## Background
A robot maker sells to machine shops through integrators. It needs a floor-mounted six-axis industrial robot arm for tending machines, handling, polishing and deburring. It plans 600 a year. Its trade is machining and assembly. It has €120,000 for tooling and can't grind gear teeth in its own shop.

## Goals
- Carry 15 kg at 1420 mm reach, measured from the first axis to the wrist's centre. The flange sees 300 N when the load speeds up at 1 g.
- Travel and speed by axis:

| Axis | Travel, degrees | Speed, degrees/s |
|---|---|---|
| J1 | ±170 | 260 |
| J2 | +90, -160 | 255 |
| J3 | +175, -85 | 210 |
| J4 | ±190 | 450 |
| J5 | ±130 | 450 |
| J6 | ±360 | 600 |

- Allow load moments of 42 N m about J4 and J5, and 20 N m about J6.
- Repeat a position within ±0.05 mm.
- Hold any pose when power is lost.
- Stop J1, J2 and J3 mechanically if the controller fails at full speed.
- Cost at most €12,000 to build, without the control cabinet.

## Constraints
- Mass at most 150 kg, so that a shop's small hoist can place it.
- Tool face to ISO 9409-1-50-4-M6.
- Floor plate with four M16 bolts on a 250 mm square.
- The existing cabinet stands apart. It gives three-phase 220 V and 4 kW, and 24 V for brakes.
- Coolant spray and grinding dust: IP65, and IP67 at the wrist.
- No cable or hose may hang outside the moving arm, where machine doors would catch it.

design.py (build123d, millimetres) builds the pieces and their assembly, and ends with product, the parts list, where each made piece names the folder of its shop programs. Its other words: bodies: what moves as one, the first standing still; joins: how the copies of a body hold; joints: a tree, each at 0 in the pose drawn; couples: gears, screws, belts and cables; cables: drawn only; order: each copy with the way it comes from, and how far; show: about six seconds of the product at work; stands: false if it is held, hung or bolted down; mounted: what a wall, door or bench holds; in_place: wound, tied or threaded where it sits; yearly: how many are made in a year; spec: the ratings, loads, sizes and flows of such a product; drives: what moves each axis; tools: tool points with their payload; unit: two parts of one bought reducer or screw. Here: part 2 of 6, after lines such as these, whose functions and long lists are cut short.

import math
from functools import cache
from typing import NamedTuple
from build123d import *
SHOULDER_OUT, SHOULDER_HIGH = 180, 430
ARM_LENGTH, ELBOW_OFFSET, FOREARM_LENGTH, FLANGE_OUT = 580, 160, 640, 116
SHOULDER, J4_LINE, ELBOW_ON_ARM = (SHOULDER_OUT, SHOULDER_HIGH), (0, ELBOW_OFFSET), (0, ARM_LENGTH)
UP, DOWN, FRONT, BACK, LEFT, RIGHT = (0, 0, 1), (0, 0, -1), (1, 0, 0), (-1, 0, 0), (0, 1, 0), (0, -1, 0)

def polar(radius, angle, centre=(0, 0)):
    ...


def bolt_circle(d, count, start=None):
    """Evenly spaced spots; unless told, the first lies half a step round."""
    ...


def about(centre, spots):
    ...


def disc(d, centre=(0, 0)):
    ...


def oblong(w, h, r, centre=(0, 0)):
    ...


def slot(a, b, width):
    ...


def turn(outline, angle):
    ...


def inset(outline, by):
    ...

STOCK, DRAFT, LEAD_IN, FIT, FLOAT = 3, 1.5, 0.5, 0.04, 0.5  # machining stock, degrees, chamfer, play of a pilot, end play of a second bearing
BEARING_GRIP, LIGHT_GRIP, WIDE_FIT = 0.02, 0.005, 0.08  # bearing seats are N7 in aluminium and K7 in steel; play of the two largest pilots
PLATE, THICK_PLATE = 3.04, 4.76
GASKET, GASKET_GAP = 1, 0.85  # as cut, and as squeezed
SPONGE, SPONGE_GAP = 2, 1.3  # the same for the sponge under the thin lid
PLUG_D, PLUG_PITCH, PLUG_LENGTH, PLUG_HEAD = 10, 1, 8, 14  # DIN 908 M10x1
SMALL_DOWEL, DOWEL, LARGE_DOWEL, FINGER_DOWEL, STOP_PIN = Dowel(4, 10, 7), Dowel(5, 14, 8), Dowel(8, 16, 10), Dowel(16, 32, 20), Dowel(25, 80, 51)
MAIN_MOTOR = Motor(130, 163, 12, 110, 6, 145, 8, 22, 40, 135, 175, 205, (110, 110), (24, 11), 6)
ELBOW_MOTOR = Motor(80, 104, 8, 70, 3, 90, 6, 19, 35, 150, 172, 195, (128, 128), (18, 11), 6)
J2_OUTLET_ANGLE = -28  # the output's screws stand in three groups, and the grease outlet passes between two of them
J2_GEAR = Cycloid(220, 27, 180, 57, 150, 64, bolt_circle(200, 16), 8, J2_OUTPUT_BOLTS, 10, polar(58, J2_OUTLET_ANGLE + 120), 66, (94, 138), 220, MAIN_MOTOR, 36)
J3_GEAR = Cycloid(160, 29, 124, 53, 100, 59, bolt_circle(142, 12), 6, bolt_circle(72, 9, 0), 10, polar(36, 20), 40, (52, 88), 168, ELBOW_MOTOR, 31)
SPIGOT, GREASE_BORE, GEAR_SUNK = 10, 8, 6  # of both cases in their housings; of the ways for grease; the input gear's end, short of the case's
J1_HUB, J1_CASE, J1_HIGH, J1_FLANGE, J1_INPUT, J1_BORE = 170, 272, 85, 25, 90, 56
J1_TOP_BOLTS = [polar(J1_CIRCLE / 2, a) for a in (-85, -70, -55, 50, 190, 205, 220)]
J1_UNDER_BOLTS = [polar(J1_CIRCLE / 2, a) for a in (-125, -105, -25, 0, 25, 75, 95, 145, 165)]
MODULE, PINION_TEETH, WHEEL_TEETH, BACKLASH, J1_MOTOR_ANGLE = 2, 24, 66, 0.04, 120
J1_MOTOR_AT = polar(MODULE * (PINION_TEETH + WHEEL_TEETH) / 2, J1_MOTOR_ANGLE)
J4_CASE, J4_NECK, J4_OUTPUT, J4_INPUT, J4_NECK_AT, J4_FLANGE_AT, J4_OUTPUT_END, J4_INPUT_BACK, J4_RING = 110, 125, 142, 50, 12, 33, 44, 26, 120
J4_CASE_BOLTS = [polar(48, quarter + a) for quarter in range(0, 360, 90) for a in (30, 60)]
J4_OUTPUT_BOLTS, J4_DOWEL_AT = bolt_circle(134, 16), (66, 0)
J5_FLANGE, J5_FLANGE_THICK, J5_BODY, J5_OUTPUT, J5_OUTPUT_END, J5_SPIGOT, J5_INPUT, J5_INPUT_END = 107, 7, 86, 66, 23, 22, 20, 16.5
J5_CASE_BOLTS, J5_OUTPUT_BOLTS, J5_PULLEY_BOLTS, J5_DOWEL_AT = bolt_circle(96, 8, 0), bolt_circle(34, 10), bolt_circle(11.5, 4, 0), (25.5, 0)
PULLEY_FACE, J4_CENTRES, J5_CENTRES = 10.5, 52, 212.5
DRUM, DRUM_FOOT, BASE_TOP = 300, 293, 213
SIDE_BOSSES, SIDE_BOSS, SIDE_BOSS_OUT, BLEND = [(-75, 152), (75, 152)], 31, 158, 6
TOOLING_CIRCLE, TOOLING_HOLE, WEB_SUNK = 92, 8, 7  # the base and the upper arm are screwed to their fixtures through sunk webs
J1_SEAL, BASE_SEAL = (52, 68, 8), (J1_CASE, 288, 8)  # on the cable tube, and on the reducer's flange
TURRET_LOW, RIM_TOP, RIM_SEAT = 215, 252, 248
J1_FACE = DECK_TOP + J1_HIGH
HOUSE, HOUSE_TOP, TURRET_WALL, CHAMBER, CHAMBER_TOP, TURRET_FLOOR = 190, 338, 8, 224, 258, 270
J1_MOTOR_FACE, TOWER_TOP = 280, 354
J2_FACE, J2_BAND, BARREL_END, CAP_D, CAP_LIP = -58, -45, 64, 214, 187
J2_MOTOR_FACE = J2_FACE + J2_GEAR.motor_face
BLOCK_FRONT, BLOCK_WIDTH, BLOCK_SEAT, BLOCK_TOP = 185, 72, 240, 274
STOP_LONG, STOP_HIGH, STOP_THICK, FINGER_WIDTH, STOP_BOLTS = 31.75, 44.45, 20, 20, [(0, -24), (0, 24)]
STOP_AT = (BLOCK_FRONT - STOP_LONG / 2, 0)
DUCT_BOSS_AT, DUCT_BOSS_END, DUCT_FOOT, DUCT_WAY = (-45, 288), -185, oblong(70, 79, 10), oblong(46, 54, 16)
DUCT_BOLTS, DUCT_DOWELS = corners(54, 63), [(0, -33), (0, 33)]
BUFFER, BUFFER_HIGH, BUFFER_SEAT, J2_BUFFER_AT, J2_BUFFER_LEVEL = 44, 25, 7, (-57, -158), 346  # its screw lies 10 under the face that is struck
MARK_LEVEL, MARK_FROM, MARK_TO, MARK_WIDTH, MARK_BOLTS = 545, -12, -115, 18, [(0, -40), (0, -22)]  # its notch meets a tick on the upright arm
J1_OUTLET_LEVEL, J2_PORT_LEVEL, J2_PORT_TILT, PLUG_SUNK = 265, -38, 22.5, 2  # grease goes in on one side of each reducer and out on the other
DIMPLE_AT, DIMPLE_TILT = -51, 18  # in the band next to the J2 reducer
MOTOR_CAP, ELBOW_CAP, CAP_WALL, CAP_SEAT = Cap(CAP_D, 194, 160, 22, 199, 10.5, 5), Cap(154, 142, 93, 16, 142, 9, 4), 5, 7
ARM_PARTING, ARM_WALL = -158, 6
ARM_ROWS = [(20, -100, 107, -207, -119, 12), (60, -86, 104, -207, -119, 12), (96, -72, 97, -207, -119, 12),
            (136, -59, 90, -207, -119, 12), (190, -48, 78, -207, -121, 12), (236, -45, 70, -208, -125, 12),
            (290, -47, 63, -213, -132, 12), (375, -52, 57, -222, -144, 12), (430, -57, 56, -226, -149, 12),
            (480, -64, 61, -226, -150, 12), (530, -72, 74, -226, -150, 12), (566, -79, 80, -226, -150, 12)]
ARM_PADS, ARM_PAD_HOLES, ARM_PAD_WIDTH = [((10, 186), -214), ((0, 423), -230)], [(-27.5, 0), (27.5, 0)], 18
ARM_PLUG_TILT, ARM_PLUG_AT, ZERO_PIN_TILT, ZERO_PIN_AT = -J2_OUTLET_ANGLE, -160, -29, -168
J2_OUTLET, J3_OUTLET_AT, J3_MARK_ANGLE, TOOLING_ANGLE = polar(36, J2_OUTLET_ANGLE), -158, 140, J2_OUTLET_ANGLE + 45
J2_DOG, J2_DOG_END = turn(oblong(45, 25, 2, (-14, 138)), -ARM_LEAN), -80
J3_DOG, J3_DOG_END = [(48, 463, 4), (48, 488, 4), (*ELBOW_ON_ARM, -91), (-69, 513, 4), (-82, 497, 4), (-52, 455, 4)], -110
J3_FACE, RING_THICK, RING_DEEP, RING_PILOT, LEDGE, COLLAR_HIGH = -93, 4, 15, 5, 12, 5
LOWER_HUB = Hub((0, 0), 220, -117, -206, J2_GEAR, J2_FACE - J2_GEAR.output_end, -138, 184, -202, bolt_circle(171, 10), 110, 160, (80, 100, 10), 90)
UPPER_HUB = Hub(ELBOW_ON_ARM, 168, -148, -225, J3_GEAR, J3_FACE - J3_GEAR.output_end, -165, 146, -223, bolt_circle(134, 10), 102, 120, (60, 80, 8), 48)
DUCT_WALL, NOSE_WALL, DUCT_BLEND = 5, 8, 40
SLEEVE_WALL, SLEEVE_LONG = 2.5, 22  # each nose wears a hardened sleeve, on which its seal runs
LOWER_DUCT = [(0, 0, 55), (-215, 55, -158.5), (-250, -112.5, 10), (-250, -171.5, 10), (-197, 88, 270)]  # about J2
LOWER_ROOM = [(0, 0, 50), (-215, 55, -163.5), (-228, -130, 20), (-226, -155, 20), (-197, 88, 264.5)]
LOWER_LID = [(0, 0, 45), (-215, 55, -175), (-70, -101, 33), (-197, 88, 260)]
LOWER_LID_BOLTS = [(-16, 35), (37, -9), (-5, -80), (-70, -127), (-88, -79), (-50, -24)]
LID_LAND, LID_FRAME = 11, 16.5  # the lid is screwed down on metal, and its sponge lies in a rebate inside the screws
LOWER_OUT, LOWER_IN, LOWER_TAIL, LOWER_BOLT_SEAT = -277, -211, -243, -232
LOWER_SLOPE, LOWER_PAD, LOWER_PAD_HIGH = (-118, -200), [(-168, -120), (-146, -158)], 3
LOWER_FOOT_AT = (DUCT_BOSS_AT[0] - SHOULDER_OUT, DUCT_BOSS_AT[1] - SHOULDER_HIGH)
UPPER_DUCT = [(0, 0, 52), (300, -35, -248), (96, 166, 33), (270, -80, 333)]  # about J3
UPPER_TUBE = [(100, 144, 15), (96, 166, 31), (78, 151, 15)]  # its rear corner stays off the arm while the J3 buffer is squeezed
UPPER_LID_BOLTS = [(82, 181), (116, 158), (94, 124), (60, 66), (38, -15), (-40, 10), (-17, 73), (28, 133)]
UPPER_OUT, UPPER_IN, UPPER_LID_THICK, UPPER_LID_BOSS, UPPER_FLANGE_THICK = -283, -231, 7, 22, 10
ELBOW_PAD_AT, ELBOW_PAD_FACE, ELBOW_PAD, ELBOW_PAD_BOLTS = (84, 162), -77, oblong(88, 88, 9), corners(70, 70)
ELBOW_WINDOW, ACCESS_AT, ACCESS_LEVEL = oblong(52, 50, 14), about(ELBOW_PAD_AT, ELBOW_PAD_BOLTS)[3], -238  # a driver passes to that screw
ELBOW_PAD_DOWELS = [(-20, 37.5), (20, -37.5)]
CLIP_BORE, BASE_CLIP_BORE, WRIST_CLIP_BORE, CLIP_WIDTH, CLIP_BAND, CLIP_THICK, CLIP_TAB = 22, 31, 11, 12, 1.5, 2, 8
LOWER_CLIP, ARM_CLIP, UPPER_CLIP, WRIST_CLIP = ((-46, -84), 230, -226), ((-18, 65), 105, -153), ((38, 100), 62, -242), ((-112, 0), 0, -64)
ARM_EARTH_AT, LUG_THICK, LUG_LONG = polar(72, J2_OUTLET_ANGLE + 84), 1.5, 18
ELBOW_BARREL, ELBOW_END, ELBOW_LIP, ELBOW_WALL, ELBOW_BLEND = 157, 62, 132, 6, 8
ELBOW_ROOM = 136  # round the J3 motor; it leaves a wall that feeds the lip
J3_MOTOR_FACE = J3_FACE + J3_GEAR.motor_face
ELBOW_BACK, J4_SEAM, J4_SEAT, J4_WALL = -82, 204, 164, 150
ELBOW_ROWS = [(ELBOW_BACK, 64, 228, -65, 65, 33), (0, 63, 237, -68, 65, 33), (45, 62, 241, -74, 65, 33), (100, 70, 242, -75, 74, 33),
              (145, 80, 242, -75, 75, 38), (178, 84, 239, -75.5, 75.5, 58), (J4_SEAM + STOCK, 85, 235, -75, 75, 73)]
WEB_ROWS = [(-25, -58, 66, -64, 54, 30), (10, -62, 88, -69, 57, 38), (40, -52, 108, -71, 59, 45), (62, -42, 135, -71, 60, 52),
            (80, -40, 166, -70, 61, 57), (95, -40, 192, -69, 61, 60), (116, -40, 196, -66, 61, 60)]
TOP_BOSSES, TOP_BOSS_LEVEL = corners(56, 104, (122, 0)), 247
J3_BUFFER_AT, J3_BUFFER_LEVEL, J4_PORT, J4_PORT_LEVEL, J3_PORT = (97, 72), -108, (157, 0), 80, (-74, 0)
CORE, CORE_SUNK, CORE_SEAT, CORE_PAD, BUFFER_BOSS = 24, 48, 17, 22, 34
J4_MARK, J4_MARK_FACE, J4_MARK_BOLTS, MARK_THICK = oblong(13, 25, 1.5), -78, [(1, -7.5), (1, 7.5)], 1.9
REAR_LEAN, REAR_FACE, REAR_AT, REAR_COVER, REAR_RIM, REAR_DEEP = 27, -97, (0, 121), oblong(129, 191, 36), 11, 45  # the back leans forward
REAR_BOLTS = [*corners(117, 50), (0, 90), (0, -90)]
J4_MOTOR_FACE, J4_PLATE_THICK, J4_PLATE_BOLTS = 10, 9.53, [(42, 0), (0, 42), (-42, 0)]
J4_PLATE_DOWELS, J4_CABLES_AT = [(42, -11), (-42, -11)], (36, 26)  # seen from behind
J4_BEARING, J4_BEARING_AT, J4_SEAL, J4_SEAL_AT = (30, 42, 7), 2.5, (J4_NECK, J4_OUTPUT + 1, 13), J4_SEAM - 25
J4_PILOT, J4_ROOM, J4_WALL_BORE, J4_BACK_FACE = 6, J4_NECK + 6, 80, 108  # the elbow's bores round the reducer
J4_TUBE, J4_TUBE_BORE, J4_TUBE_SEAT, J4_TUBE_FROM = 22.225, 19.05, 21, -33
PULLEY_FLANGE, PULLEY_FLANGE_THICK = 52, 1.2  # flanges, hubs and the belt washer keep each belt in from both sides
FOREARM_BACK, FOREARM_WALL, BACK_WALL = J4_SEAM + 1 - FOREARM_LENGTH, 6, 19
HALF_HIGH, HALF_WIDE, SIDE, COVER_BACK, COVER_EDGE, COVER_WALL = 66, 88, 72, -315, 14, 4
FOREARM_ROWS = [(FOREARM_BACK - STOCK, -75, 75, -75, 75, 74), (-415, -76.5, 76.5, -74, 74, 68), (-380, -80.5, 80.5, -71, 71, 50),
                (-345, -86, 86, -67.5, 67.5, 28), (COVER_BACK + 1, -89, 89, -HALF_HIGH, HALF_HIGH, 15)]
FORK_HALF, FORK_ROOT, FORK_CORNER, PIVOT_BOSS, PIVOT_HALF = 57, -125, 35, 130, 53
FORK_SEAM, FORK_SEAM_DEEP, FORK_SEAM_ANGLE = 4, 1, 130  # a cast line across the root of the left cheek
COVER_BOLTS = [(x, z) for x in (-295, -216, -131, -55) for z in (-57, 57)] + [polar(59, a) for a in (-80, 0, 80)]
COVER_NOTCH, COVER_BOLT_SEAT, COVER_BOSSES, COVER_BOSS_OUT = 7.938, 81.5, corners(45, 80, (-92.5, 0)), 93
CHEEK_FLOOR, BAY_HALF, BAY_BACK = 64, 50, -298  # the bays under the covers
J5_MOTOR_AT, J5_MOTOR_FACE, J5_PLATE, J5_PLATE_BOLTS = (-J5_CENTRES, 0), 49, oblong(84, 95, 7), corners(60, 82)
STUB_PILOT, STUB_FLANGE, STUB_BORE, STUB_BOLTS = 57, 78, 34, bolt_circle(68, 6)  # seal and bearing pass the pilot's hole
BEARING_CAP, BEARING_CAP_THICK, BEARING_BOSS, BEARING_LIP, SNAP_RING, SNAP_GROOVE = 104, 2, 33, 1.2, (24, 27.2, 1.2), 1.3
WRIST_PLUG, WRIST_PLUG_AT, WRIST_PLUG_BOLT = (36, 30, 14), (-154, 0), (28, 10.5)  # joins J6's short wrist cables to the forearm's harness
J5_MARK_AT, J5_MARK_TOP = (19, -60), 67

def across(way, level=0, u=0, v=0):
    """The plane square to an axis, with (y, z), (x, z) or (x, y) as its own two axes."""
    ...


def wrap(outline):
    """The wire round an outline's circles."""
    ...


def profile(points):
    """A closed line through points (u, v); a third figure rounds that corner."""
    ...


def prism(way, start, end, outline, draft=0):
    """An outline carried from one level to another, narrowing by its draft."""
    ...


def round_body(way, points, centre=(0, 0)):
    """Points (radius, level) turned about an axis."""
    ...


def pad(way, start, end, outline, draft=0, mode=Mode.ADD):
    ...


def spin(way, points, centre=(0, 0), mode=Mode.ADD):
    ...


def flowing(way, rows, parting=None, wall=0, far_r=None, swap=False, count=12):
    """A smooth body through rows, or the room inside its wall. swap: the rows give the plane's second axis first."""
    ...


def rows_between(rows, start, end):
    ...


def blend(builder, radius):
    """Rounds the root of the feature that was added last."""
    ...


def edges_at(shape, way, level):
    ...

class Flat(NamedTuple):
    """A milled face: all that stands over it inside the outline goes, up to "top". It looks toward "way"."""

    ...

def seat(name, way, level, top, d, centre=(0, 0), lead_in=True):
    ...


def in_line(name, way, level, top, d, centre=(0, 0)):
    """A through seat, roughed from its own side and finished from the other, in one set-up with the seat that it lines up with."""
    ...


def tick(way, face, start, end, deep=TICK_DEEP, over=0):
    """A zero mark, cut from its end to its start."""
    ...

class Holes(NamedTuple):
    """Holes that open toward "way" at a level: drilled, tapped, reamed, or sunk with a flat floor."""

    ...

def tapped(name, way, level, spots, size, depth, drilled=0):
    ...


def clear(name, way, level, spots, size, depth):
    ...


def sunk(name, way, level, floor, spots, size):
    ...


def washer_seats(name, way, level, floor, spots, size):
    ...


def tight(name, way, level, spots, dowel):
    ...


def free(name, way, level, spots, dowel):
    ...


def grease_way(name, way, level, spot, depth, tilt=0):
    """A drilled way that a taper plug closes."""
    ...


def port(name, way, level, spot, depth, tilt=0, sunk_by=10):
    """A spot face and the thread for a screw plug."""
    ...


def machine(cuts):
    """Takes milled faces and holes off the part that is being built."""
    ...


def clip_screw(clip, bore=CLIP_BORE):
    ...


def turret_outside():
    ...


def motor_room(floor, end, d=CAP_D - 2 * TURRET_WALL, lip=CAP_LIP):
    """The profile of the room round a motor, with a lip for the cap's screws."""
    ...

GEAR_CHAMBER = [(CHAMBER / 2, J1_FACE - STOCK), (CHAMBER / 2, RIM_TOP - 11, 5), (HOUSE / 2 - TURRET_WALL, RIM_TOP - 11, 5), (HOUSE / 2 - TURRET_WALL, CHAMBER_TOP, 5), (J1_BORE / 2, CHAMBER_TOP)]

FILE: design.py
@cache
def turret_inside():
    """The gear chamber, the two motor rooms, and the cable ways between them.."""
    with BuildPart() as room:
        spin(UP, [(0, TURRET_LOW - 20), (J1_CASE / 2 - STOCK, TURRET_LOW - 20), (J1_CASE / 2 - STOCK, J1_FACE - STOCK), *GEAR_CHAMBER, (J1_BORE / 2, TURRET_FLOOR), (HOUSE / 2 - TURRET_WALL - 1, TURRET_FLOOR, 5),
                  (HOUSE / 2 - TURRET_WALL - 1, HOUSE_TOP - TURRET_WALL, 12), (0, HOUSE_TOP - TURRET_WALL)])
        add(flowing(UP, [(274, 40, 150, -17, 44, 20), (304, 48, 178, -17, 44, 20), (326, 66, 208, -17, 44, 20), (362, 100, 232, -17, 44, 20)], count=6))
        extrude(across(LEFT, -41) * profile([(98, 272), (98, 253, 4), (132, 253, 5), (168, 300), (190, 319, 3), (150, 324), (112, 342, 5), (84, 342, 5), (66, 310, 5), (66, 272, 5)]), 82, dir=LEFT)
        pad(RIGHT, -20, DUCT_BOSS_END - 20, about(DUCT_BOSS_AT, DUCT_WAY))
        pad(UP, CHAMBER_TOP, TURRET_FLOOR, disc(HOUSE), mode=Mode.SUBTRACT)  # the gear chamber's roof stays whole under that way
        pad(UP, RIM_TOP, J1_MOTOR_FACE + STOCK, disc(CAP_D - 2 * TURRET_WALL - 4, J1_MOTOR_AT), mode=Mode.SUBTRACT)
        spin(UP, [(0, J1_FACE - STOCK), *GEAR_CHAMBER, (J1_BORE / 2, J1_MOTOR_FACE + 10), (0, J1_MOTOR_FACE + 10)])
        pad(UP, J1_FACE - 10, CHAMBER_TOP - 1, [(0, 20, 20), *((*polar(88, J1_MOTOR_ANGLE + a), 23) for a in (-45, -15, 15, 35))])  # thins the tower's floor
        pad(UP, TURRET_FLOOR, J1_MOTOR_FACE + 10, turn(slot((0, -42), (0, 42), J1_BORE - 1), J1_MOTOR_ANGLE))
        spin(UP, motor_room(J1_MOTOR_FACE + STOCK, TOWER_TOP), J1_MOTOR_AT)
        spin(UP, [(0, J1_FACE - 10), (24, J1_FACE - 10), (24, J1_FACE + 10), (46, J1_FACE + 10, 6), (MAIN_MOTOR.pilot / 2 - STOCK, J1_MOTOR_FACE - 10),
                  (MAIN_MOTOR.pilot / 2 - STOCK, J1_MOTOR_FACE + 10), (0, J1_MOTOR_FACE + 10)], J1_MOTOR_AT)
        spin(LEFT, [(0, J2_FACE - 20), (J2_GEAR.body / 2 - STOCK, J2_FACE - 20), (J2_GEAR.body / 2 - STOCK, J2_FACE + SPIGOT - 2), (MAIN_MOTOR.pilot / 2 - STOCK, J2_FACE + SPIGOT - 2),
                    (MAIN_MOTOR.pilot / 2 - STOCK, J2_MOTOR_FACE + STOCK), *motor_room(J2_MOTOR_FACE + STOCK, BARREL_END)[1:]], SHOULDER)
        pocket = [(73, -28, 9), (84, -16, 9), (84, 16, 9), (73, 28, 9)]  # thins a wall between a motor's screws
        pad(UP, J1_MOTOR_FACE + 10, RIM_TOP + 5, about(J1_MOTOR_AT, turn(pocket, J1_MOTOR_ANGLE)))
        for angle in (0, 90, 270):
            pad(RIGHT, J2_MOTOR_FACE + 10, J2_FACE + SPIGOT + 11, about(SHOULDER, turn(pocket, angle)))
    return room.part


J1_MOTOR_BOLTS = [polar(MAIN_MOTOR.circle / 2, J1_MOTOR_ANGLE + a, J1_MOTOR_AT) for a in range(45, 360, 90)]
J1_CAP_BOLTS = [polar(MOTOR_CAP.circle / 2, J1_MOTOR_ANGLE + a, J1_MOTOR_AT) for a in range(30, 360, 60)]
TURRET_CUTS = [
    Flat("underside", DOWN, TURRET_LOW, TURRET_LOW - 7, disc(DRUM + 6)),
    seat("J1 reducer seat", DOWN, J1_FACE, TURRET_LOW, J1_CASE + WIDE_FIT),
    seat("seal seat", DOWN, CHAMBER_TOP + J1_SEAL[2], CHAMBER_TOP, J1_SEAL[1]),
    Flat("stop seat", DOWN, BLOCK_SEAT, BLOCK_SEAT - STOCK - 1, oblong(52, BLOCK_WIDTH + 20, 8, (STOP_AT[0] + 9, 0)), True),
    tapped("J1 reducer", DOWN, J1_FACE, J1_UNDER_BOLTS, 8, 17),
    clear("J1 reducer", DOWN, J1_FACE, J1_TOP_BOLTS, 8, RIM_TOP - J1_FACE + 1),
    tapped("stop", DOWN, BLOCK_SEAT, about(STOP_AT, STOP_BOLTS), 10, 27.5, 30),
    tight("stop dowel", DOWN, BLOCK_SEAT, [STOP_AT], FINGER_DOWEL),
    tick(DOWN, TURRET_LOW, (0, DRUM / 2 - 1), (0, DRUM / 2 + 4)),
    Flat("cap face", UP, TOWER_TOP, TOWER_TOP + STOCK + 1, disc(CAP_D + 4, J1_MOTOR_AT), True),
    seat("J1 motor face", UP, J1_MOTOR_FACE, J1_MOTOR_FACE + STOCK + 1, MAIN_MOTOR.across + 3, J1_MOTOR_AT, False),
    seat("J1 motor pilot", UP, J1_MOTOR_FACE - 7, J1_MOTOR_FACE, MAIN_MOTOR.pilot + FIT, J1_MOTOR_AT),
    seat("pinion room", UP, J1_FACE - 1, J1_MOTOR_FACE - 7, 55, J1_MOTOR_AT, False),
    Flat("buffer seat", UP, J2_BUFFER_LEVEL, J2_BUFFER_LEVEL + 3, disc(BUFFER, J2_BUFFER_AT), True),
    Flat("zero mark seat", UP, MARK_LEVEL, MARK_LEVEL + 3, oblong(28, 44, 8, (SHOULDER_OUT, -30)), True),
    washer_seats("J1 screw seats", UP, RIM_TOP + 1, RIM_SEAT, J1_TOP_BOLTS, 8),
    tapped("J1 motor", UP, J1_MOTOR_FACE, J1_MOTOR_BOLTS, 8, 15),
    tapped("cap", UP, TOWER_TOP, J1_CAP_BOLTS, 5, 10),
    tapped("buffer", UP, J2_BUFFER_LEVEL, [J2_BUFFER_AT], 8, 17),
    tapped("zero mark", UP, MARK_LEVEL, about((SHOULDER_OUT, 0), MARK_BOLTS), 4, 8.5),
    Flat("J2 reducer face", RIGHT, J2_FACE, J2_FACE - STOCK - 1, disc(J2_GEAR.flange + 3, SHOULDER), True),
    seat("J2 reducer seat", RIGHT, J2_FACE + SPIGOT + 1, J2_FACE, J2_GEAR.body + WIDE_FIT, SHOULDER),
    Flat("duct face", RIGHT, DUCT_BOSS_END, DUCT_BOSS_END - STOCK - 1, about(DUCT_BOSS_AT, inset(DUCT_FOOT, -2))),
    tapped("J2 reducer", RIGHT, J2_FACE, about(SHOULDER, J2_GEAR.case_bolts), 8, 17),
    tapped("duct", RIGHT, DUCT_BOSS_END, about(DUCT_BOSS_AT, DUCT_BOLTS), 5, 14.5),
    tight("duct dowels", RIGHT, DUCT_BOSS_END, about(DUCT_BOSS_AT, DUCT_DOWELS), DOWEL),
    Flat("cap face", LEFT, BARREL_END, BARREL_END + STOCK + 1, disc(CAP_D + 3, SHOULDER), True),
    seat("J2 motor face", LEFT, J2_MOTOR_FACE, J2_MOTOR_FACE + STOCK + 1, MAIN_MOTOR.across + 3, SHOULDER, False),
    *in_line("J2 motor pilot", LEFT, J2_FACE + SPIGOT, J2_MOTOR_FACE, MAIN_MOTOR.pilot + FIT, SHOULDER),
    tapped("J2 motor", LEFT, J2_MOTOR_FACE, about(SHOULDER, MAIN_MOTOR.bolts), 8, 15),
    tapped("cap", LEFT, BARREL_END, about(SHOULDER, MOTOR_CAP.bolts), 5, 10),
]
[PORT_SHOULDER], [DIMPLE_SHOULDER] = turn([SHOULDER], J2_PORT_TILT), turn([SHOULDER], DIMPLE_TILT)
GREASE_WAYS = [
    grease_way("J1 grease outlet", BACK, J1_MOTOR_AT[0] - CAP_D / 2 - 2.5, (J1_MOTOR_AT[1], J1_OUTLET_LEVEL), 62),  # over the gears, which it keeps covered
    grease_way("J2 grease inlet", BACK, PORT_SHOULDER[0] - J2_GEAR.flange / 2 - 1, (J2_PORT_LEVEL, PORT_SHOULDER[1]), 59, J2_PORT_TILT),
]
DIMPLE = Holes("dimple", FRONT, DIMPLE_SHOULDER[0] + J2_GEAR.flange / 2, [(DIMPLE_AT, DIMPLE_SHOULDER[1])], 5, 1, tilt=DIMPLE_TILT, point=118)


def make_turret():
    with BuildPart() as turret:
        add(turret_outside())
        add(turret_inside(), mode=Mode.SUBTRACT)
        machine([*TURRET_CUTS, *GREASE_WAYS, DIMPLE])
    return turret.part


def screw_groove(spot, width, way_out):
    return slot(spot, polar(20, way_out, spot), width)


@cache
def cap_outside(cap):
    """A cup with six grooves, down which its screws are reached."""
    with BuildPart() as cup:
        spin(UP, [(0, -STOCK), (cap.rim / 2, -STOCK), (cap.end / 2, cap.length, cap.corner), (0, cap.length)])
        for u, v in cap.bolts:
            pad(UP, CAP_SEAT, cap.length + 1, screw_groove((u, v), cap.groove, math.degrees(math.atan2(v, u))), -1.1, Mode.SUBTRACT)
    return cup.part


@cache
def cap_inside(cap):
    with BuildPart() as room:
        spin(UP, [(0, -STOCK - 1), (cap.rim / 2 - CAP_WALL, -STOCK - 1), (cap.end / 2 - CAP_WALL, cap.length - CAP_WALL, cap.corner - CAP_WALL), (0, cap.length - CAP_WALL)])
        for u, v in cap.bolts:
            pad(UP, -STOCK - 2, cap.length, screw_groove((u, v), cap.groove + 2 * CAP_WALL - 1, math.degrees(math.atan2(v, u))), -1.1, Mode.SUBTRACT)
    return room.part


def cap_cuts(cap):
    return [Flat("rim", DOWN, 0, -7, disc(cap.rim + 16)), clear("screws", DOWN, 0, cap.bolts, cap.size, CAP_SEAT + 1)]


def make_motor_cap():
    with BuildPart() as cap:
        add(cap_outside(MOTOR_CAP))
        add(cap_inside(MOTOR_CAP), mode=Mode.SUBTRACT)
        machine(cap_cuts(MOTOR_CAP))
    return cap.part


def make_elbow_cap():
    with BuildPart() as cap:
        add(cap_outside(ELBOW_CAP))
        add(cap_inside(ELBOW_CAP), mode=Mode.SUBTRACT)
        machine(cap_cuts(ELBOW_CAP))
    return cap.part


def ring_seat(hub):
    return hub.ring_face + RING_THICK + GASKET_GAP


def hub_body(hub):
    lean = math.tan(math.radians(DRAFT))
    r = hub.d / 2 + lean * (hub.inner - ARM_PARTING)
    return round_body(LEFT, [(0, hub.inner + STOCK), (r - lean * (hub.inner + STOCK - ARM_PARTING), hub.inner + STOCK), (r, ARM_PARTING),
                             (r - lean * (ARM_PARTING - hub.outer), hub.outer, 8), (0, hub.outer)], hub.centre)


@cache
def arm_outside():
    with BuildPart() as arm:
        add(hub_body(LOWER_HUB))
        spin(LEFT, [(0, -100), (158, -100), (142, ARM_PARTING), (127, -208), (0, -208)], (0, 30), Mode.INTERSECT)  # the hub's underside is bevelled
        add(flowing(UP, ARM_ROWS, ARM_PARTING, far_r=6, count=22))
        add(hub_body(UPPER_HUB))
        for centre, face in ARM_PADS:
            pad(RIGHT, face + 10, face - 1.5, slot(*about(centre, ARM_PAD_HOLES), ARM_PAD_WIDTH + 1), 3)
        pad(LEFT, -124, J2_DOG_END, J2_DOG, 1.1)  # meets the turret's lug
        pad(LEFT, ARM_PARTING, J3_DOG_END, J3_DOG, 1.1)  # meets the elbow's buffer at both ends of J3
        pad(RIGHT, ARM_PARTING, ARM_PARTING - 6, J3_DOG, 25)
    return arm.part


@cache
def arm_inside():
    """One room from hub to hub, for the harness.."""
    with BuildPart() as room:
        for hub in (LOWER_HUB, UPPER_HUB):
            r, floor, ledge = hub.d / 2 - (16 if hub is LOWER_HUB else 7), hub.bolt_seat - 2, ring_seat(hub) + LEDGE
            spin(LEFT, [(0, hub.inner + 20), (hub.gear.output / 2 - STOCK, hub.inner + 20), (hub.gear.output / 2 - STOCK, hub.output + STOCK), (hub.web / 2, hub.output + STOCK),
                        (hub.web / 2, hub.output - WEB_SUNK, 2), (0, hub.output - WEB_SUNK)], hub.centre)
            spin(LEFT, [(0, floor), (r + (9 if hub is LOWER_HUB else 0), floor, 5), (r, ledge, 5), (hub.opening / 2, ledge), (hub.opening / 2, ring_seat(hub) - STOCK),
                        (hub.ring / 2 - 2, ring_seat(hub) - STOCK), (hub.ring / 2 - 2, hub.outer - 20), (0, hub.outer - 20)], hub.centre)
        add(flowing(UP, [(56, -60, 70, -190, -136, 12), (96, -66, 92, -196, -128, 12), *ARM_ROWS[3:-3], (480, -62, 60, -222, -154, 12), (532, -56, 56, -211, -165, 12)],
                    wall=ARM_WALL + 0.5, count=18))
        for hub in (LOWER_HUB, UPPER_HUB):  # the ledge for the ring's screws goes all round
            ledge, face, eye = ring_seat(hub) + LEDGE, ring_seat(hub) - STOCK, hub.opening / 2 - 2
            spin(LEFT, [(eye, ledge), (hub.ring / 2 + 1, ledge), (hub.ring / 2 + 1, face), (eye, face)], hub.centre, Mode.SUBTRACT)
        pad(RIGHT, LOWER_HUB.bolt_seat, ARM_PLUG_AT - 9, slot(J2_OUTLET, polar(LOWER_HUB.d / 2, J2_OUTLET_ANGLE), 18), mode=Mode.SUBTRACT)  # carries J2's grease outlet
        for boss in (clip_screw(ARM_CLIP), ARM_EARTH_AT):
            pad(RIGHT, LOWER_HUB.bolt_seat, ARM_CLIP[2] - 2, disc(12, boss), mode=Mode.SUBTRACT)
    return room.part


ZERO_PIN = polar(ARM_LENGTH, 90 + ZERO_PIN_TILT)
# The webs close the reducers' grease rooms, so their tooling holes are tapped and plugged
ARM_TOOLING = [Holes("tooling holes", LEFT, hub.output - WEB_SUNK, about(hub.centre, bolt_circle(hub.web - 22, 4, TOOLING_ANGLE)), PLUG_D, 14, "tap", pitch=PLUG_PITCH)
               for hub in (LOWER_HUB, UPPER_HUB)]
J3_OUTLET_WAY = grease_way("J3 grease outlet", BACK, -UPPER_HUB.d / 2 - 0.5, (J3_OUTLET_AT, ARM_LENGTH), 14.5)
ARM_WAYS = [
    Holes("J2 grease way", FRONT, LOWER_HUB.d / 2 - 4, [(ARM_PLUG_AT, 0)], GREASE_BORE, LOWER_HUB.d / 2 - 4 - math.hypot(*J2_OUTLET), tilt=ARM_PLUG_TILT, point=118),
    J3_OUTLET_WAY,
    Holes("J3 grease way", BACK, -UPPER_HUB.d / 2 + 10, J3_OUTLET_WAY.spots, 6, (UPPER_HUB.d - UPPER_HUB.web) / 2 - 8, point=118),
]
ARM_CUTS = [
    *[cut for hub in (LOWER_HUB, UPPER_HUB) for cut in (
        Flat("hub face", LEFT, hub.inner, hub.inner + 7, disc(hub.d + 4, hub.centre), True),
        seat("reducer seat", LEFT, hub.output, hub.inner, hub.gear.output + FIT, hub.centre),
        clear("reducer screws", LEFT, hub.output, about(hub.centre, hub.gear.output_bolts), hub.gear.output_size, hub.output - hub.bolt_seat + 3),
        seat("ring recess", RIGHT, ring_seat(hub), hub.outer - 3, hub.ring + 2, hub.centre, False),
        free("reducer dowel", LEFT, hub.output, about(hub.centre, [hub.gear.dowel]), LARGE_DOWEL),
        seat("ring pilot", RIGHT, ring_seat(hub) + LEDGE + 0.5, ring_seat(hub), hub.opening, hub.centre),
        washer_seats("screw seats", RIGHT, hub.bolt_seat - 3, hub.bolt_seat, about(hub.centre, hub.gear.output_bolts), hub.gear.output_size),
        tapped("ring", RIGHT, ring_seat(hub), about(hub.centre, hub.ring_bolts), 4, 7))],
    *[cut for centre, face in ARM_PADS for cut in (
        Flat("pad", RIGHT, face, face - 3, slot(*about(centre, ARM_PAD_HOLES), ARM_PAD_WIDTH + 4), True),
        tapped("pad", RIGHT, face, about(centre, ARM_PAD_HOLES), 5, 7))],
    Holes("clip and earth seats", RIGHT, ARM_CLIP[2] - 3, [clip_screw(ARM_CLIP), ARM_EARTH_AT], 13, 3, "flat"),
    tapped("clip and earth", RIGHT, ARM_CLIP[2], [clip_screw(ARM_CLIP), ARM_EARTH_AT], 4, 8),
    Holes("J2 grease way", LEFT, LOWER_HUB.output - WEB_SUNK, [J2_OUTLET], GREASE_BORE, LOWER_HUB.output - WEB_SUNK - ARM_PLUG_AT),
    tick(LEFT, ARM_ROWS[2][4], (0, MARK_LEVEL - SHOULDER_HIGH + 12), (0, MARK_LEVEL - SHOULDER_HIGH), 1.5, 1),
    tick(LEFT, UPPER_HUB.inner, *(polar(UPPER_HUB.d / 2 + out, J3_MARK_ANGLE, ELBOW_ON_ARM) for out in (-2, 4))),
    *port("J2 grease port", FRONT, LOWER_HUB.d / 2 - 4, (ARM_PLUG_AT, 0), 14, ARM_PLUG_TILT),
    Holes("zero pin", FRONT, ZERO_PIN[0] + UPPER_HUB.d / 2, [(ZERO_PIN_AT, ZERO_PIN[1])], 6, 3, tilt=ZERO_PIN_TILT, point=118),
]


def make_upper_arm():
    with BuildPart() as arm:
        add(arm_outside())
        add(arm_inside(), mode=Mode.SUBTRACT)
        machine(ARM_TOOLING + ARM_CUTS + ARM_WAYS)
    return arm.part


def nose_end(hub):
    return hub.ring_face + RING_DEEP + 2


def nose(hub):
    return hub.seal[0] - 2 * SLEEVE_WALL


def pad_level(x):
    return round(LOWER_OUT + (LOWER_TAIL - LOWER_OUT) * (x - LOWER_SLOPE[0]) / (LOWER_SLOPE[1] - LOWER_SLOPE[0]) - LOWER_PAD_HIGH)


@cache
def lower_duct_outside():
    side = [(90, LOWER_OUT), (LOWER_SLOPE[0], LOWER_OUT, 70), (LOWER_SLOPE[1], LOWER_TAIL, 70), (-290, LOWER_TAIL), (-290, LOWER_IN + 5), (90, LOWER_IN + 5)]
    with BuildPart() as raised:
        pad(RIGHT, LOWER_TAIL, LOWER_OUT - 5, slot(*LOWER_PAD, 16), 2)
        extrude(Pos(0, -LOWER_PAD_HIGH, -220) * profile(side), 300, dir=UP, mode=Mode.INTERSECT)
    with BuildPart() as duct:
        pad(RIGHT, LOWER_IN, LOWER_OUT - 5, inset(LOWER_DUCT, -1.2), 1.1)
        extrude(Pos(0, 0, -220) * profile(side), 300, dir=UP, mode=Mode.INTERSECT)
        fillet([e for e in duct.edges() if max((e @ t).Y for t in (0, 1)) < LOWER_TAIL + 1 and len({round(f.normal_at(e @ 0.5).Y) for f in duct.faces() if e in f.edges()}) > 1], 8)
        pad(LEFT, LOWER_IN, DUCT_BOSS_END - GASKET_GAP + STOCK, about(LOWER_FOOT_AT, DUCT_FOOT), 1.1)
        pad(LEFT, LOWER_IN, nose_end(LOWER_HUB) + 2, disc(nose(LOWER_HUB) + 2 * STOCK), DRAFT)
        add(raised.part)
    return duct.part


@cache
def lower_duct_inside():
    side = [(90, LOWER_OUT + 15), (-105, LOWER_OUT + 15, 40), (-195, LOWER_TAIL + 6, 60), (-290, LOWER_TAIL + 6), (-290, LOWER_IN), (90, LOWER_IN)]
    with BuildPart() as room:
        pad(RIGHT, LOWER_IN - DUCT_WALL, LOWER_OUT, LOWER_ROOM)
        extrude(Pos(0, 0, -220) * profile(side), 300, dir=UP, mode=Mode.INTERSECT)
        pad(RIGHT, LOWER_OUT + 20, LOWER_OUT - 20, inset(LOWER_LID, LID_FRAME))
        pad(LEFT, LOWER_IN - 12, DUCT_BOSS_END + 20, about(LOWER_FOOT_AT, inset(DUCT_WAY, 0.5)))
        pad(LEFT, LOWER_IN - 12, DUCT_BOSS_END + 20, disc(LOWER_HUB.seal[0] - 2 * NOSE_WALL))
        pad(RIGHT, LOWER_IN, LOWER_CLIP[2] - 2, disc(12, clip_screw(LOWER_CLIP)), mode=Mode.SUBTRACT)
        for spot in about(LOWER_FOOT_AT, DUCT_BOLTS):
            pad(RIGHT, LOWER_IN, LOWER_OUT, disc(17, spot), mode=Mode.SUBTRACT)
    return room.part


def nose_cuts(hub, root):
    """The duct's nose is milled round for its sleeve, in one set-up with the dowel holes of its foot."""
    return [Flat("nose end", LEFT, nose_end(hub), nose_end(hub) + 4, disc(hub.seal[0] + 10), True),
            Flat("sleeve seat", LEFT, root + 2, nose_end(hub), disc(nose(hub) + 36), True, island=nose(hub) - FIT)]


LOWER_LID_SEAT = LOWER_OUT + PLATE
LOWER_DUCT_CUTS = [
    Flat("foot", LEFT, DUCT_BOSS_END - GASKET_GAP, DUCT_BOSS_END + 6, about(LOWER_FOOT_AT, inset(DUCT_FOOT, -6))),
    *nose_cuts(LOWER_HUB, LOWER_IN),
    clear("foot screws", LEFT, DUCT_BOSS_END - GASKET_GAP, about(LOWER_FOOT_AT, DUCT_BOLTS), 5, DUCT_BOSS_END - LOWER_BOLT_SEAT + 1),
    free("foot dowels", LEFT, DUCT_BOSS_END - GASKET_GAP, about(LOWER_FOOT_AT, DUCT_DOWELS), DOWEL),
    Flat("lid recess", RIGHT, LOWER_LID_SEAT, LOWER_OUT - 1, inset(LOWER_LID, -0.6), True),
    Flat("sponge rebate", RIGHT, LOWER_LID_SEAT + SPONGE_GAP, LOWER_LID_SEAT, inset(LOWER_LID, LID_LAND), True),
    sunk("foot screw seats", RIGHT, LOWER_TAIL - 5, LOWER_BOLT_SEAT, about(LOWER_FOOT_AT, DUCT_BOLTS), 5),
    Holes("clip seat", RIGHT, LOWER_CLIP[2] - 3, [clip_screw(LOWER_CLIP)], 13, 3, "flat"),
    tapped("lid", RIGHT, LOWER_LID_SEAT, LOWER_LID_BOLTS, 4, 8.1, 9.2),
    *[cut for x, z in LOWER_PAD for cut in (Holes("pad spot face", RIGHT, pad_level(x) - 2, [(x, z)], 5.5, 4, "flat"), tapped("pad", RIGHT, pad_level(x) + 2, [(x, z)], 4, 6))],
    tapped("clip", RIGHT, LOWER_CLIP[2], [clip_screw(LOWER_CLIP)], 4, 8),
]


def make_lower_duct():
    with BuildPart() as duct:
        add(lower_duct_outside())
        add(lower_duct_inside(), mode=Mode.SUBTRACT)
        machine(LOWER_DUCT_CUTS)
    return duct.part


UPPER_FOOT = ELBOW_PAD_FACE - GASKET_GAP


def duct_blend(wall=0):
    """The tube's underside flares into the duct: the outside, or the room inside its wall."""
    front, top, rear = inset(UPPER_TUBE, wall + 0.2)
    wires = []
    for angle in (5, 20, 40, 60, 78):
        along, out = (DUCT_BLEND + wall - c for c in polar(DUCT_BLEND + wall, angle)[::-1])
        wires.append(across(LEFT, UPPER_IN - wall - 1.5 + along) * wrap([(*polar(out, 238, front), front[2]), top, rear, (*polar(out, 266, rear), rear[2])]))
    return Solid.make_loft(wires)

@cache
def upper_duct_outside():
    with BuildPart() as duct:
        pad(LEFT, UPPER_OUT - STOCK, UPPER_IN, inset(UPPER_DUCT, -0.5), 1.1)
        pad(LEFT, UPPER_IN - 5, UPPER_FOOT - 5, UPPER_TUBE)
        add(duct_blend())
        pad(LEFT, UPPER_FOOT - UPPER_FLANGE_THICK, UPPER_FOOT + STOCK, about(ELBOW_PAD_AT, ELBOW_PAD))
        pad(LEFT, UPPER_IN, nose_end(UPPER_HUB) + 2, disc(nose(UPPER_HUB) + 2 * STOCK), DRAFT)
    return duct.part


@cache
def upper_duct_inside():
    with BuildPart() as room:
        pad(RIGHT, UPPER_IN - DUCT_WALL, UPPER_OUT - 20, inset(UPPER_DUCT, DUCT_WALL))
        for spot in UPPER_LID_BOLTS:
            pad(RIGHT, UPPER_OUT + 13, UPPER_OUT - 20, disc(UPPER_LID_BOSS, spot), mode=Mode.SUBTRACT)
        pad(LEFT, UPPER_IN - 12, UPPER_FOOT + 20, inset(UPPER_TUBE, DUCT_WALL))
        add(duct_blend(DUCT_WALL))
        pad(LEFT, UPPER_IN - 12, nose_end(UPPER_HUB) + 20, disc(UPPER_HUB.seal[0] - 2 * NOSE_WALL))
        pad(RIGHT, UPPER_IN, UPPER_CLIP[2] - 2, disc(12, clip_screw(UPPER_CLIP)), mode=Mode.SUBTRACT)
        pad(RIGHT, UPPER_IN, ACCESS_LEVEL - 2, disc(16, ACCESS_AT), mode=Mode.SUBTRACT)
    return room.part


UPPER_DUCT_CUTS = [
    Flat("lid face", RIGHT, UPPER_OUT, UPPER_OUT - 7, inset(UPPER_DUCT, -8)),
    Holes("clip seat", RIGHT, UPPER_CLIP[2] - 3, [clip_screw(UPPER_CLIP)], 13, 3, "flat"),
    tapped("lid", RIGHT, UPPER_OUT, UPPER_LID_BOLTS, 4, 7.5),
    tapped("clip", RIGHT, UPPER_CLIP[2], [clip_screw(UPPER_CLIP)], 4, 7.5),
    *port("access port", RIGHT, ACCESS_LEVEL, ACCESS_AT, 20, sunk_by=3),
    Flat("foot", LEFT, UPPER_FOOT, UPPER_FOOT + 7, about(ELBOW_PAD_AT, inset(ELBOW_PAD, -6))),
    *nose_cuts(UPPER_HUB, UPPER_IN),
    clear("foot screws", LEFT, UPPER_FOOT, about(ELBOW_PAD_AT, ELBOW_PAD_BOLTS), 5, UPPER_FLANGE_THICK + 1),
    free("foot dowels", LEFT, UPPER_FOOT, about(ELBOW_PAD_AT, ELBOW_PAD_DOWELS), DOWEL),
]


def make_upper_duct():
    with BuildPart() as duct:
        add(upper_duct_outside())
        add(upper_duct_inside(), mode=Mode.SUBTRACT)
        machine(UPPER_DUCT_CUTS)
    return duct.part


@cache
def upper_lid_casting():
    with BuildPart() as lid:
        pad(UP, -2, UPPER_LID_THICK, inset(UPPER_DUCT, -0.5), 3)
        fillet(edges_at(lid, UP, UPPER_LID_THICK), 6)
    return lid.part


UPPER_LID_CUTS = [Flat("joint face", DOWN, 0, -6, inset(UPPER_DUCT, -8)), clear("screws", DOWN, 0, UPPER_LID_BOLTS, 4, UPPER_LID_THICK + 1)]


def make_upper_duct_lid():
    with BuildPart() as lid:
        add(upper_lid_casting())
        machine(UPPER_LID_CUTS)
    return lid.part


REAR = Rot(0, REAR_LEAN, 0)


def behind(level):
    return REAR * prism(BACK, level, level - 150, oblong(200, 300, 0, REAR_AT))


@cache
def elbow_outside():
    with BuildPart() as elbow:
        add(flowing(UP, WEB_ROWS, 0))
        spin(LEFT, [(0, J3_FACE - STOCK), (ELBOW_BARREL / 2 - 0.3, J3_FACE - STOCK), (ELBOW_BARREL / 2 + 1.6, 0), (ELBOW_CAP.rim / 2, ELBOW_END + STOCK), (0, ELBOW_END + STOCK)])
        blend(elbow, ELBOW_BLEND)
        add(flowing(FRONT, ELBOW_ROWS, 0, swap=True, count=20))
        pad(RIGHT, -30, J3_BUFFER_LEVEL - 2, disc(BUFFER_BOSS + 4, J3_BUFFER_AT), DRAFT)
        blend(elbow, ELBOW_BLEND)
        add([prism(UP, TOP_BOSS_LEVEL - 32, TOP_BOSS_LEVEL + 2, disc(24, spot), 2) for spot in TOP_BOSSES])
        blend(elbow, BLEND)
        add(behind(REAR_FACE - STOCK), mode=Mode.SUBTRACT)
        add(REAR * prism(BACK, REAR_FACE + 18, REAR_FACE - STOCK, about(REAR_AT, disc(13, REAR_BOLTS[-1]))))
        pad(RIGHT, -50, ELBOW_PAD_FACE - STOCK, about(ELBOW_PAD_AT, inset(ELBOW_PAD, -1.5)), DRAFT)
        pad(RIGHT, -70, -80, oblong(17, 27, 2, (J4_SEAM - 6, ELBOW_OFFSET)), 3)  # zero mark
    return elbow.part


@cache
def elbow_inside():
    """One room for the J3 and J4 motors, with three lugs for the J4 plate.."""
    with BuildPart() as room:
        add(flowing(FRONT, rows_between(ELBOW_ROWS, ELBOW_BACK, J4_WALL), wall=ELBOW_WALL + 1, swap=True, count=8))
        add(behind(REAR_FACE + 13), mode=Mode.SUBTRACT)
        add(flowing(UP, [(20, -40, 76, -57, 46, 24), (40, -40, 98, -57, 48, 34), (62, -32, 120, -57, 50, 42), (80, -30, 140, -57, 52, 46), (104, -30, 146, -57, 52, 46)], count=6))
        pad(UP, 50, 90, oblong(60, 84, 12, (-6, 4)))
        pad(RIGHT, -61, -90, about(ELBOW_PAD_AT, ELBOW_PAD), mode=Mode.SUBTRACT)
        for spot in TOP_BOSSES:
            pad(UP, TOP_BOSS_LEVEL - 19, TOP_BOSS_LEVEL, disc(18, spot), mode=Mode.SUBTRACT)
        add(REAR * prism(BACK, REAR_FACE + 15, REAR_FACE - 20, about(REAR_AT, inset(REAR_COVER, REAR_RIM))))
        for u, v in J4_PLATE_BOLTS:
            pad(FRONT, J4_MOTOR_FACE - 2, J4_MOTOR_FACE + 12, about(J4_LINE, slot((u, v), (2 * u, 2 * v), 15)), mode=Mode.SUBTRACT)
        for u, v in J4_PLATE_DOWELS:
            pad(FRONT, J4_MOTOR_FACE - 2, J4_MOTOR_FACE + 12, about(J4_LINE, slot((u, v), (2 * u, v), 14)), mode=Mode.SUBTRACT)
        pad(RIGHT, -40, ELBOW_PAD_FACE - 20, about(ELBOW_PAD_AT, ELBOW_WINDOW))
        pad(BACK, J4_WALL + 1, J4_WALL - 2, disc(J4_BACK_FACE - 2, J4_LINE), mode=Mode.SUBTRACT)
        steps = [(J4_WALL_BORE, J4_WALL - 5), (J4_CASE, J4_SEAT + STOCK), (J4_ROOM, J4_SEAT + J4_PILOT + STOCK), (J4_SEAL[1], J4_SEAL_AT + STOCK)]
        for bore, start in steps:
            pad(FRONT, start, J4_SEAM + 20, disc(bore - 2 * STOCK, J4_LINE))
        spin(FRONT, [(60, J4_SEAT + 1, 3), (68, J4_SEAT + 1, 3), (68, J4_SEAL_AT + 5), (60, J4_SEAL_AT + 5)], J4_LINE)  # thins the ring round the reducer
        pad(LEFT, -70, J3_BUFFER_LEVEL + CORE_SUNK + CORE_PAD, disc(CORE + 4, J3_BUFFER_AT), mode=Mode.SUBTRACT)  # takes the buffer's screw
        spin(LEFT, [(0, J3_FACE - 20), (J3_GEAR.body / 2 - STOCK, J3_FACE - 20), (J3_GEAR.body / 2 - STOCK, J3_FACE + SPIGOT - 2), (ELBOW_MOTOR.pilot / 2 - STOCK, J3_FACE + SPIGOT - 2),
                    (ELBOW_MOTOR.pilot / 2 - STOCK, J3_MOTOR_FACE + STOCK), *motor_room(J3_MOTOR_FACE + STOCK, ELBOW_END, ELBOW_ROOM, ELBOW_LIP)[1:]])
    return room.part


ELBOW_CUTS = [
    Flat("J3 reducer face", RIGHT, J3_FACE, J3_FACE - STOCK - 1, disc(ELBOW_BARREL + 4), True),
    seat("J3 reducer seat", RIGHT, J3_FACE + SPIGOT + 1, J3_FACE, J3_GEAR.body + FIT),
    Flat("duct face", RIGHT, ELBOW_PAD_FACE, ELBOW_PAD_FACE - STOCK - 1, about(ELBOW_PAD_AT, inset(ELBOW_PAD, -3)), True),
    Flat("buffer seat", RIGHT, J3_BUFFER_LEVEL, J3_BUFFER_LEVEL - 3, disc(BUFFER - 4, J3_BUFFER_AT), True),
    seat("buffer core", RIGHT, J3_BUFFER_LEVEL + CORE_SUNK + 0.5, J3_BUFFER_LEVEL, CORE + FIT, J3_BUFFER_AT),
    tick(RIGHT, -80, (J4_SEAM - 17, ELBOW_OFFSET), (J4_SEAM + 5, ELBOW_OFFSET), 1, 1),
    tapped("J3 reducer", RIGHT, J3_FACE, J3_GEAR.case_bolts, 6, 13.5),
    tapped("duct", RIGHT, ELBOW_PAD_FACE, about(ELBOW_PAD_AT, ELBOW_PAD_BOLTS), 5, 10.5),
    tight("duct dowels", RIGHT, ELBOW_PAD_FACE, about(ELBOW_PAD_AT, ELBOW_PAD_DOWELS), DOWEL),
    tapped("buffer", RIGHT, J3_BUFFER_LEVEL + CORE_SUNK + 0.5, [J3_BUFFER_AT], 8, 16.5, 18),
    Flat("cap face", LEFT, ELBOW_END, ELBOW_END + STOCK + 1, disc(ELBOW_CAP.rim + 3), True),
    seat("J3 motor face", LEFT, J3_MOTOR_FACE, J3_MOTOR_FACE + STOCK + 1, ELBOW_MOTOR.across + 3, lead_in=False),
    *in_line("J3 motor pilot", LEFT, J3_FACE + SPIGOT, J3_MOTOR_FACE, ELBOW_MOTOR.pilot + FIT),
    tapped("J3 motor", LEFT, J3_MOTOR_FACE, ELBOW_MOTOR.bolts, 6, 13.5),
    tapped("cap", LEFT, ELBOW_END, ELBOW_CAP.bolts, 4, 7.5),
    Flat("front", FRONT, J4_SEAM, J4_SEAM + 7, disc(170, J4_LINE)),
    seat("J4 seal seat", FRONT, J4_SEAL_AT, J4_SEAM, J4_SEAL[1], J4_LINE),
    seat("J4 reducer room", FRONT, J4_SEAT + J4_PILOT, J4_SEAL_AT, J4_ROOM, J4_LINE, False),
    seat("J4 reducer seat", FRONT, J4_SEAT, J4_SEAT + J4_PILOT, J4_CASE + FIT, J4_LINE),
    seat("J4 wall bore", FRONT, J4_WALL - STOCK, J4_SEAT, J4_WALL_BORE, J4_LINE, False),
    Flat("J4 screw face", FRONT, J4_WALL - STOCK, J4_WALL, disc(J4_BACK_FACE, J4_LINE), True, behind=J4_WALL_BORE),
    clear("J4 reducer screws", FRONT, J4_SEAT, about(J4_LINE, J4_CASE_BOLTS), 5, J4_SEAT - J4_WALL + 1),
    Flat("rear cover face", BACK, REAR_FACE, REAR_FACE - STOCK - 1, about(REAR_AT, inset(REAR_COVER, -10)), tilt=REAR_LEAN),
    Holes("rear cover", BACK, REAR_FACE, about(REAR_AT, REAR_BOLTS), 4, 7.5, "tap", tilt=REAR_LEAN),
    *(Flat("J4 plate lug", BACK, J4_MOTOR_FACE, J4_MOTOR_FACE - 3, disc(22, spot), True) for spot in about(J4_LINE, J4_PLATE_BOLTS + J4_PLATE_DOWELS)),
    tight("J4 plate dowels", BACK, J4_MOTOR_FACE, about(J4_LINE, J4_PLATE_DOWELS), DOWEL),
    tapped("J4 plate", BACK, J4_MOTOR_FACE, about(J4_LINE, J4_PLATE_BOLTS), 5, 14),
    *port("J3 grease port", BACK, -ELBOW_BARREL / 2 + 3, J3_PORT, 43),
    *(Flat("top boss", UP, TOP_BOSS_LEVEL, TOP_BOSS_LEVEL + 3, disc(26, spot), True) for spot in TOP_BOSSES),
    tapped("top bosses", UP, TOP_BOSS_LEVEL, TOP_BOSSES, 8, 12),
    *port("drain port", DOWN, J4_PORT_LEVEL + 3, J4_PORT, 40, sunk_by=22),
]


def make_elbow_housing():
    with BuildPart() as elbow:
        add(elbow_outside())
        add(elbow_inside(), mode=Mode.SUBTRACT)
        machine(ELBOW_CUTS)
    return elbow.part


REAR_GROOVES = [((u, v), 90 - math.copysign(90, u) if u else math.copysign(90, v)) for u, v in REAR_BOLTS]


@cache
def rear_cover_outside():
    with BuildPart() as cover:
        pad(UP, -STOCK, REAR_DEEP, REAR_COVER, 3)
        fillet(edges_at(cover, UP, REAR_DEEP), 10)
        for spot, angle in REAR_GROOVES:
            pad(UP, CAP_SEAT, REAR_DEEP + 1, screw_groove(spot, 9.5, angle), -2, Mode.SUBTRACT)
    return cover.part


@cache
def rear_cover_inside():
    with BuildPart() as room:
        pad(UP, -STOCK - 1, REAR_DEEP - COVER_WALL, inset(REAR_COVER, COVER_WALL), 3)
        fillet(edges_at(room, UP, REAR_DEEP - COVER_WALL), 6)
        for spot, angle in REAR_GROOVES:
            pad(UP, -STOCK - 2, REAR_DEEP, screw_groove(spot, 17, angle), -2, Mode.SUBTRACT)
    return room.part


REAR_COVER_CUTS = [Flat("rim", DOWN, 0, -7, inset(REAR_COVER, -8)), clear("screws", DOWN, 0, REAR_BOLTS, 4, CAP_SEAT + 1)]


def make_rear_cover():
    with BuildPart() as cover:
        add(rear_cover_outside())
        add(rear_cover_inside(), mode=Mode.SUBTRACT)
        machine(REAR_COVER_CUTS)
    return cover.part


def cheek(back, half, corner):
    """The forearm's side: straight from the back, and round about J5."""
    return [(0, 0, half), (back + corner, half - corner, corner), (back + corner, corner - half, corner)]


def fork_gap(wall=0):
    return inset(oblong(300, 2 * FORK_HALF, FORK_CORNER, (FORK_ROOT + 150, 0)), -wall)


@cache
def forearm_outside():
    with BuildPart() as gap:
        pad(UP, -100, 100, fork_gap())
        pad(UP, -100, 100, disc(FORK_SEAM, polar(FORK_CORNER + FORK_SEAM_DEEP - FORK_SEAM / 2, FORK_SEAM_ANGLE, (FORK_ROOT + FORK_CORNER, FORK_HALF - FORK_CORNER))))
        for side in (-1, 1):
            pad(LEFT, side * PIVOT_HALF, side * SIDE, disc(PIVOT_BOSS), mode=Mode.SUBTRACT)
    with BuildPart() as forearm:
        pad(LEFT, -SIDE - STOCK, SIDE + STOCK, cheek(COVER_BACK + 1, HALF_HIGH, 0))
        add(gap.part, mode=Mode.SUBTRACT)
        add(flowing(FRONT, FOREARM_ROWS, 0, count=8))
        pad(RIGHT, -70, -80, oblong(17, 27, 2, (FOREARM_BACK + 6, 0)), 3)  # zero mark
        pad(UP, HALF_HIGH - 8, J5_MARK_TOP, oblong(8, 8, 2, J5_MARK_AT), 3)
    return forearm.part


@cache
def forearm_inside():
    """The room for the J5 motor, open to a bay under each cover.."""
    with BuildPart() as room:
        pad(FRONT, COVER_BACK - 8, FORK_ROOT + 25, oblong(2 * (SIDE - 14), 2 * (HALF_HIGH - FOREARM_WALL), 8))
        add(flowing(FRONT, rows_between(FOREARM_ROWS, FOREARM_BACK + BACK_WALL, COVER_BACK - 7), wall=FOREARM_WALL + 0.5, count=6))
        pad(LEFT, -SIDE, SIDE, oblong(FORK_ROOT - 10 - BAY_BACK, 2 * BAY_HALF, 12, ((BAY_BACK + FORK_ROOT - 10) / 2, 0)))
        pad(UP, -100, 100, fork_gap(CHEEK_FLOOR - FORK_HALF), mode=Mode.SUBTRACT)
        for side in (-1, 1):
            pad(LEFT, J5_MOTOR_FACE - 16, J5_MOTOR_FACE + 2, oblong(84, 40, 6, (-J5_CENTRES, side * 53)), mode=Mode.SUBTRACT)
            pad(LEFT, side * (CHEEK_FLOOR + 2), side * (SIDE + 20), cheek(BAY_BACK, BAY_HALF, 12))
        pad(LEFT, PIVOT_HALF - 1, SIDE, disc(J5_BODY - 2 * STOCK))
        pad(RIGHT, -PIVOT_HALF + 1, -SIDE, disc(STUB_PILOT - 2 * STOCK))
    return room.part


J4_MARK_AT = (FOREARM_BACK + 7, 0)
FOREARM_CUTS = [
    *[cut for way in (LEFT, RIGHT) for cut in (
        Flat("cover face", way, way[1] * SIDE, way[1] * (HALF_WIDE + 2), cheek(COVER_BACK, HALF_HIGH + 12, 8), True),
        seat("pivot face", way, way[1] * CHEEK_FLOOR, way[1] * SIDE, J5_FLANGE + 1 if way == LEFT else 2 * BAY_HALF - 4, lead_in=False),
        tapped("cover", way, way[1] * SIDE, COVER_BOLTS, 4, 8))],
    seat("J5 reducer seat", LEFT, PIVOT_HALF - 1, CHEEK_FLOOR, J5_BODY + FIT),
    Flat("J5 plate seat", LEFT, J5_MOTOR_FACE, J5_MOTOR_FACE + 3, oblong(96, 97, 8, J5_MOTOR_AT), True),
    tapped("J5 reducer", LEFT, CHEEK_FLOOR, J5_CASE_BOLTS, 4, 8.1, 9.2),
    tapped("J5 plate", LEFT, J5_MOTOR_FACE, about(J5_MOTOR_AT, J5_PLATE_BOLTS), 5, 17.5),
    *in_line("stub seat", RIGHT, -PIVOT_HALF + 1, -CHEEK_FLOOR, STUB_PILOT + FIT),
    Flat("J4 mark seat", RIGHT, J4_MARK_FACE, J4_MARK_FACE - 3, oblong(24, 34, 4, J4_MARK_AT), True),
    tapped("J4 mark", RIGHT, J4_MARK_FACE, about(J4_MARK_AT, J4_MARK_BOLTS), 3, 5.5),
    tick(UP, J5_MARK_TOP, *about(J5_MARK_AT, [(0, -5), (0, 5)]), 1.5, 1),
    Flat("clip seat", RIGHT, WRIST_CLIP[2], WRIST_CLIP[2] - 3, oblong(38, 44, 8, (WRIST_CLIP[0][0] - 11, 0)), True),
    tapped("stub", RIGHT, -CHEEK_FLOOR, STUB_BOLTS, 4, 7.1, 8.2),
    tapped("clip and plug", RIGHT, WRIST_CLIP[2], [clip_screw(WRIST_CLIP, WRIST_CLIP_BORE), *about(WRIST_PLUG_AT, [WRIST_PLUG_BOLT])], 4, 7.5),
    Flat("back", BACK, FOREARM_BACK, FOREARM_BACK - 7, disc(170)),
    seat("J4 output seat", BACK, J4_SEAT + J4_OUTPUT_END - FOREARM_LENGTH, FOREARM_BACK, J4_OUTPUT + FIT),
    seat("cable tube seat", BACK, FOREARM_BACK + BACK_WALL + 1, J4_SEAT + J4_OUTPUT_END - FOREARM_LENGTH, J4_TUBE_SEAT),
    tapped("J4 output", BACK, J4_SEAT + J4_OUTPUT_END - FOREARM_LENGTH, J4_OUTPUT_BOLTS, 4, 10.5),
    tight("J4 dowel", BACK, J4_SEAT + J4_OUTPUT_END - FOREARM_LENGTH, [J4_DOWEL_AT], DOWEL),
]


def make_forearm():
    with BuildPart() as forearm:
        add(forearm_outside())
        add(forearm_inside(), mode=Mode.SUBTRACT)
        machine(FOREARM_CUTS)
    return forearm.part


COVER_FACE = SIDE + GASKET_GAP
COVER_HIGH = HALF_WIDE - COVER_FACE


@cache
def forearm_cover_outside():
    with BuildPart() as cover:
        pad(UP, -2, COVER_HIGH, cheek(COVER_BACK - 40, HALF_HIGH + 0.2, 20), 3)
        fillet(edges_at(cover, UP, COVER_HIGH), COVER_EDGE)
        split(bisect_by=Plane((COVER_BACK + 0.7, 0, 0), z_dir=(1, 0, -0.03)))
        for spot in COVER_BOSSES:
            pad(UP, COVER_HIGH - 1, COVER_BOSS_OUT - COVER_FACE, disc(12, spot), 5)
    return cover.part


def forearm_cover_inside():
    return prism(UP, -3, COVER_HIGH - COVER_WALL, cheek(BAY_BACK - 1, BAY_HALF + 1, 12), 3)


FOREARM_COVER_CUTS = [
    Flat("joint face", DOWN, 0, -6, cheek(COVER_BACK - 10, HALF_HIGH + 8, 8)),
    *(seat("pulley relief", DOWN, COVER_HIGH - COVER_WALL + 1, COVER_HIGH - COVER_WALL - 1, PULLEY_FLANGE + 6, at, False) for at in ((0, 0), J5_MOTOR_AT)),
    seat("reducer relief", DOWN, 5, 0, BEARING_CAP + 2, lead_in=False),
    clear("screws", DOWN, 0, COVER_BOLTS, 4, COVER_HIGH),
    *(Flat("screw notch", UP, COVER_BOLT_SEAT - COVER_FACE, COVER_HIGH + 1, slot((x, z), polar(15, math.degrees(math.atan2(z, max(x, 0))), (x, z)), COVER_NOTCH), True)
      for x, z in COVER_BOLTS),
    tapped("bosses", UP, COVER_BOSS_OUT - COVER_FACE, COVER_BOSSES, 4, 5),
]
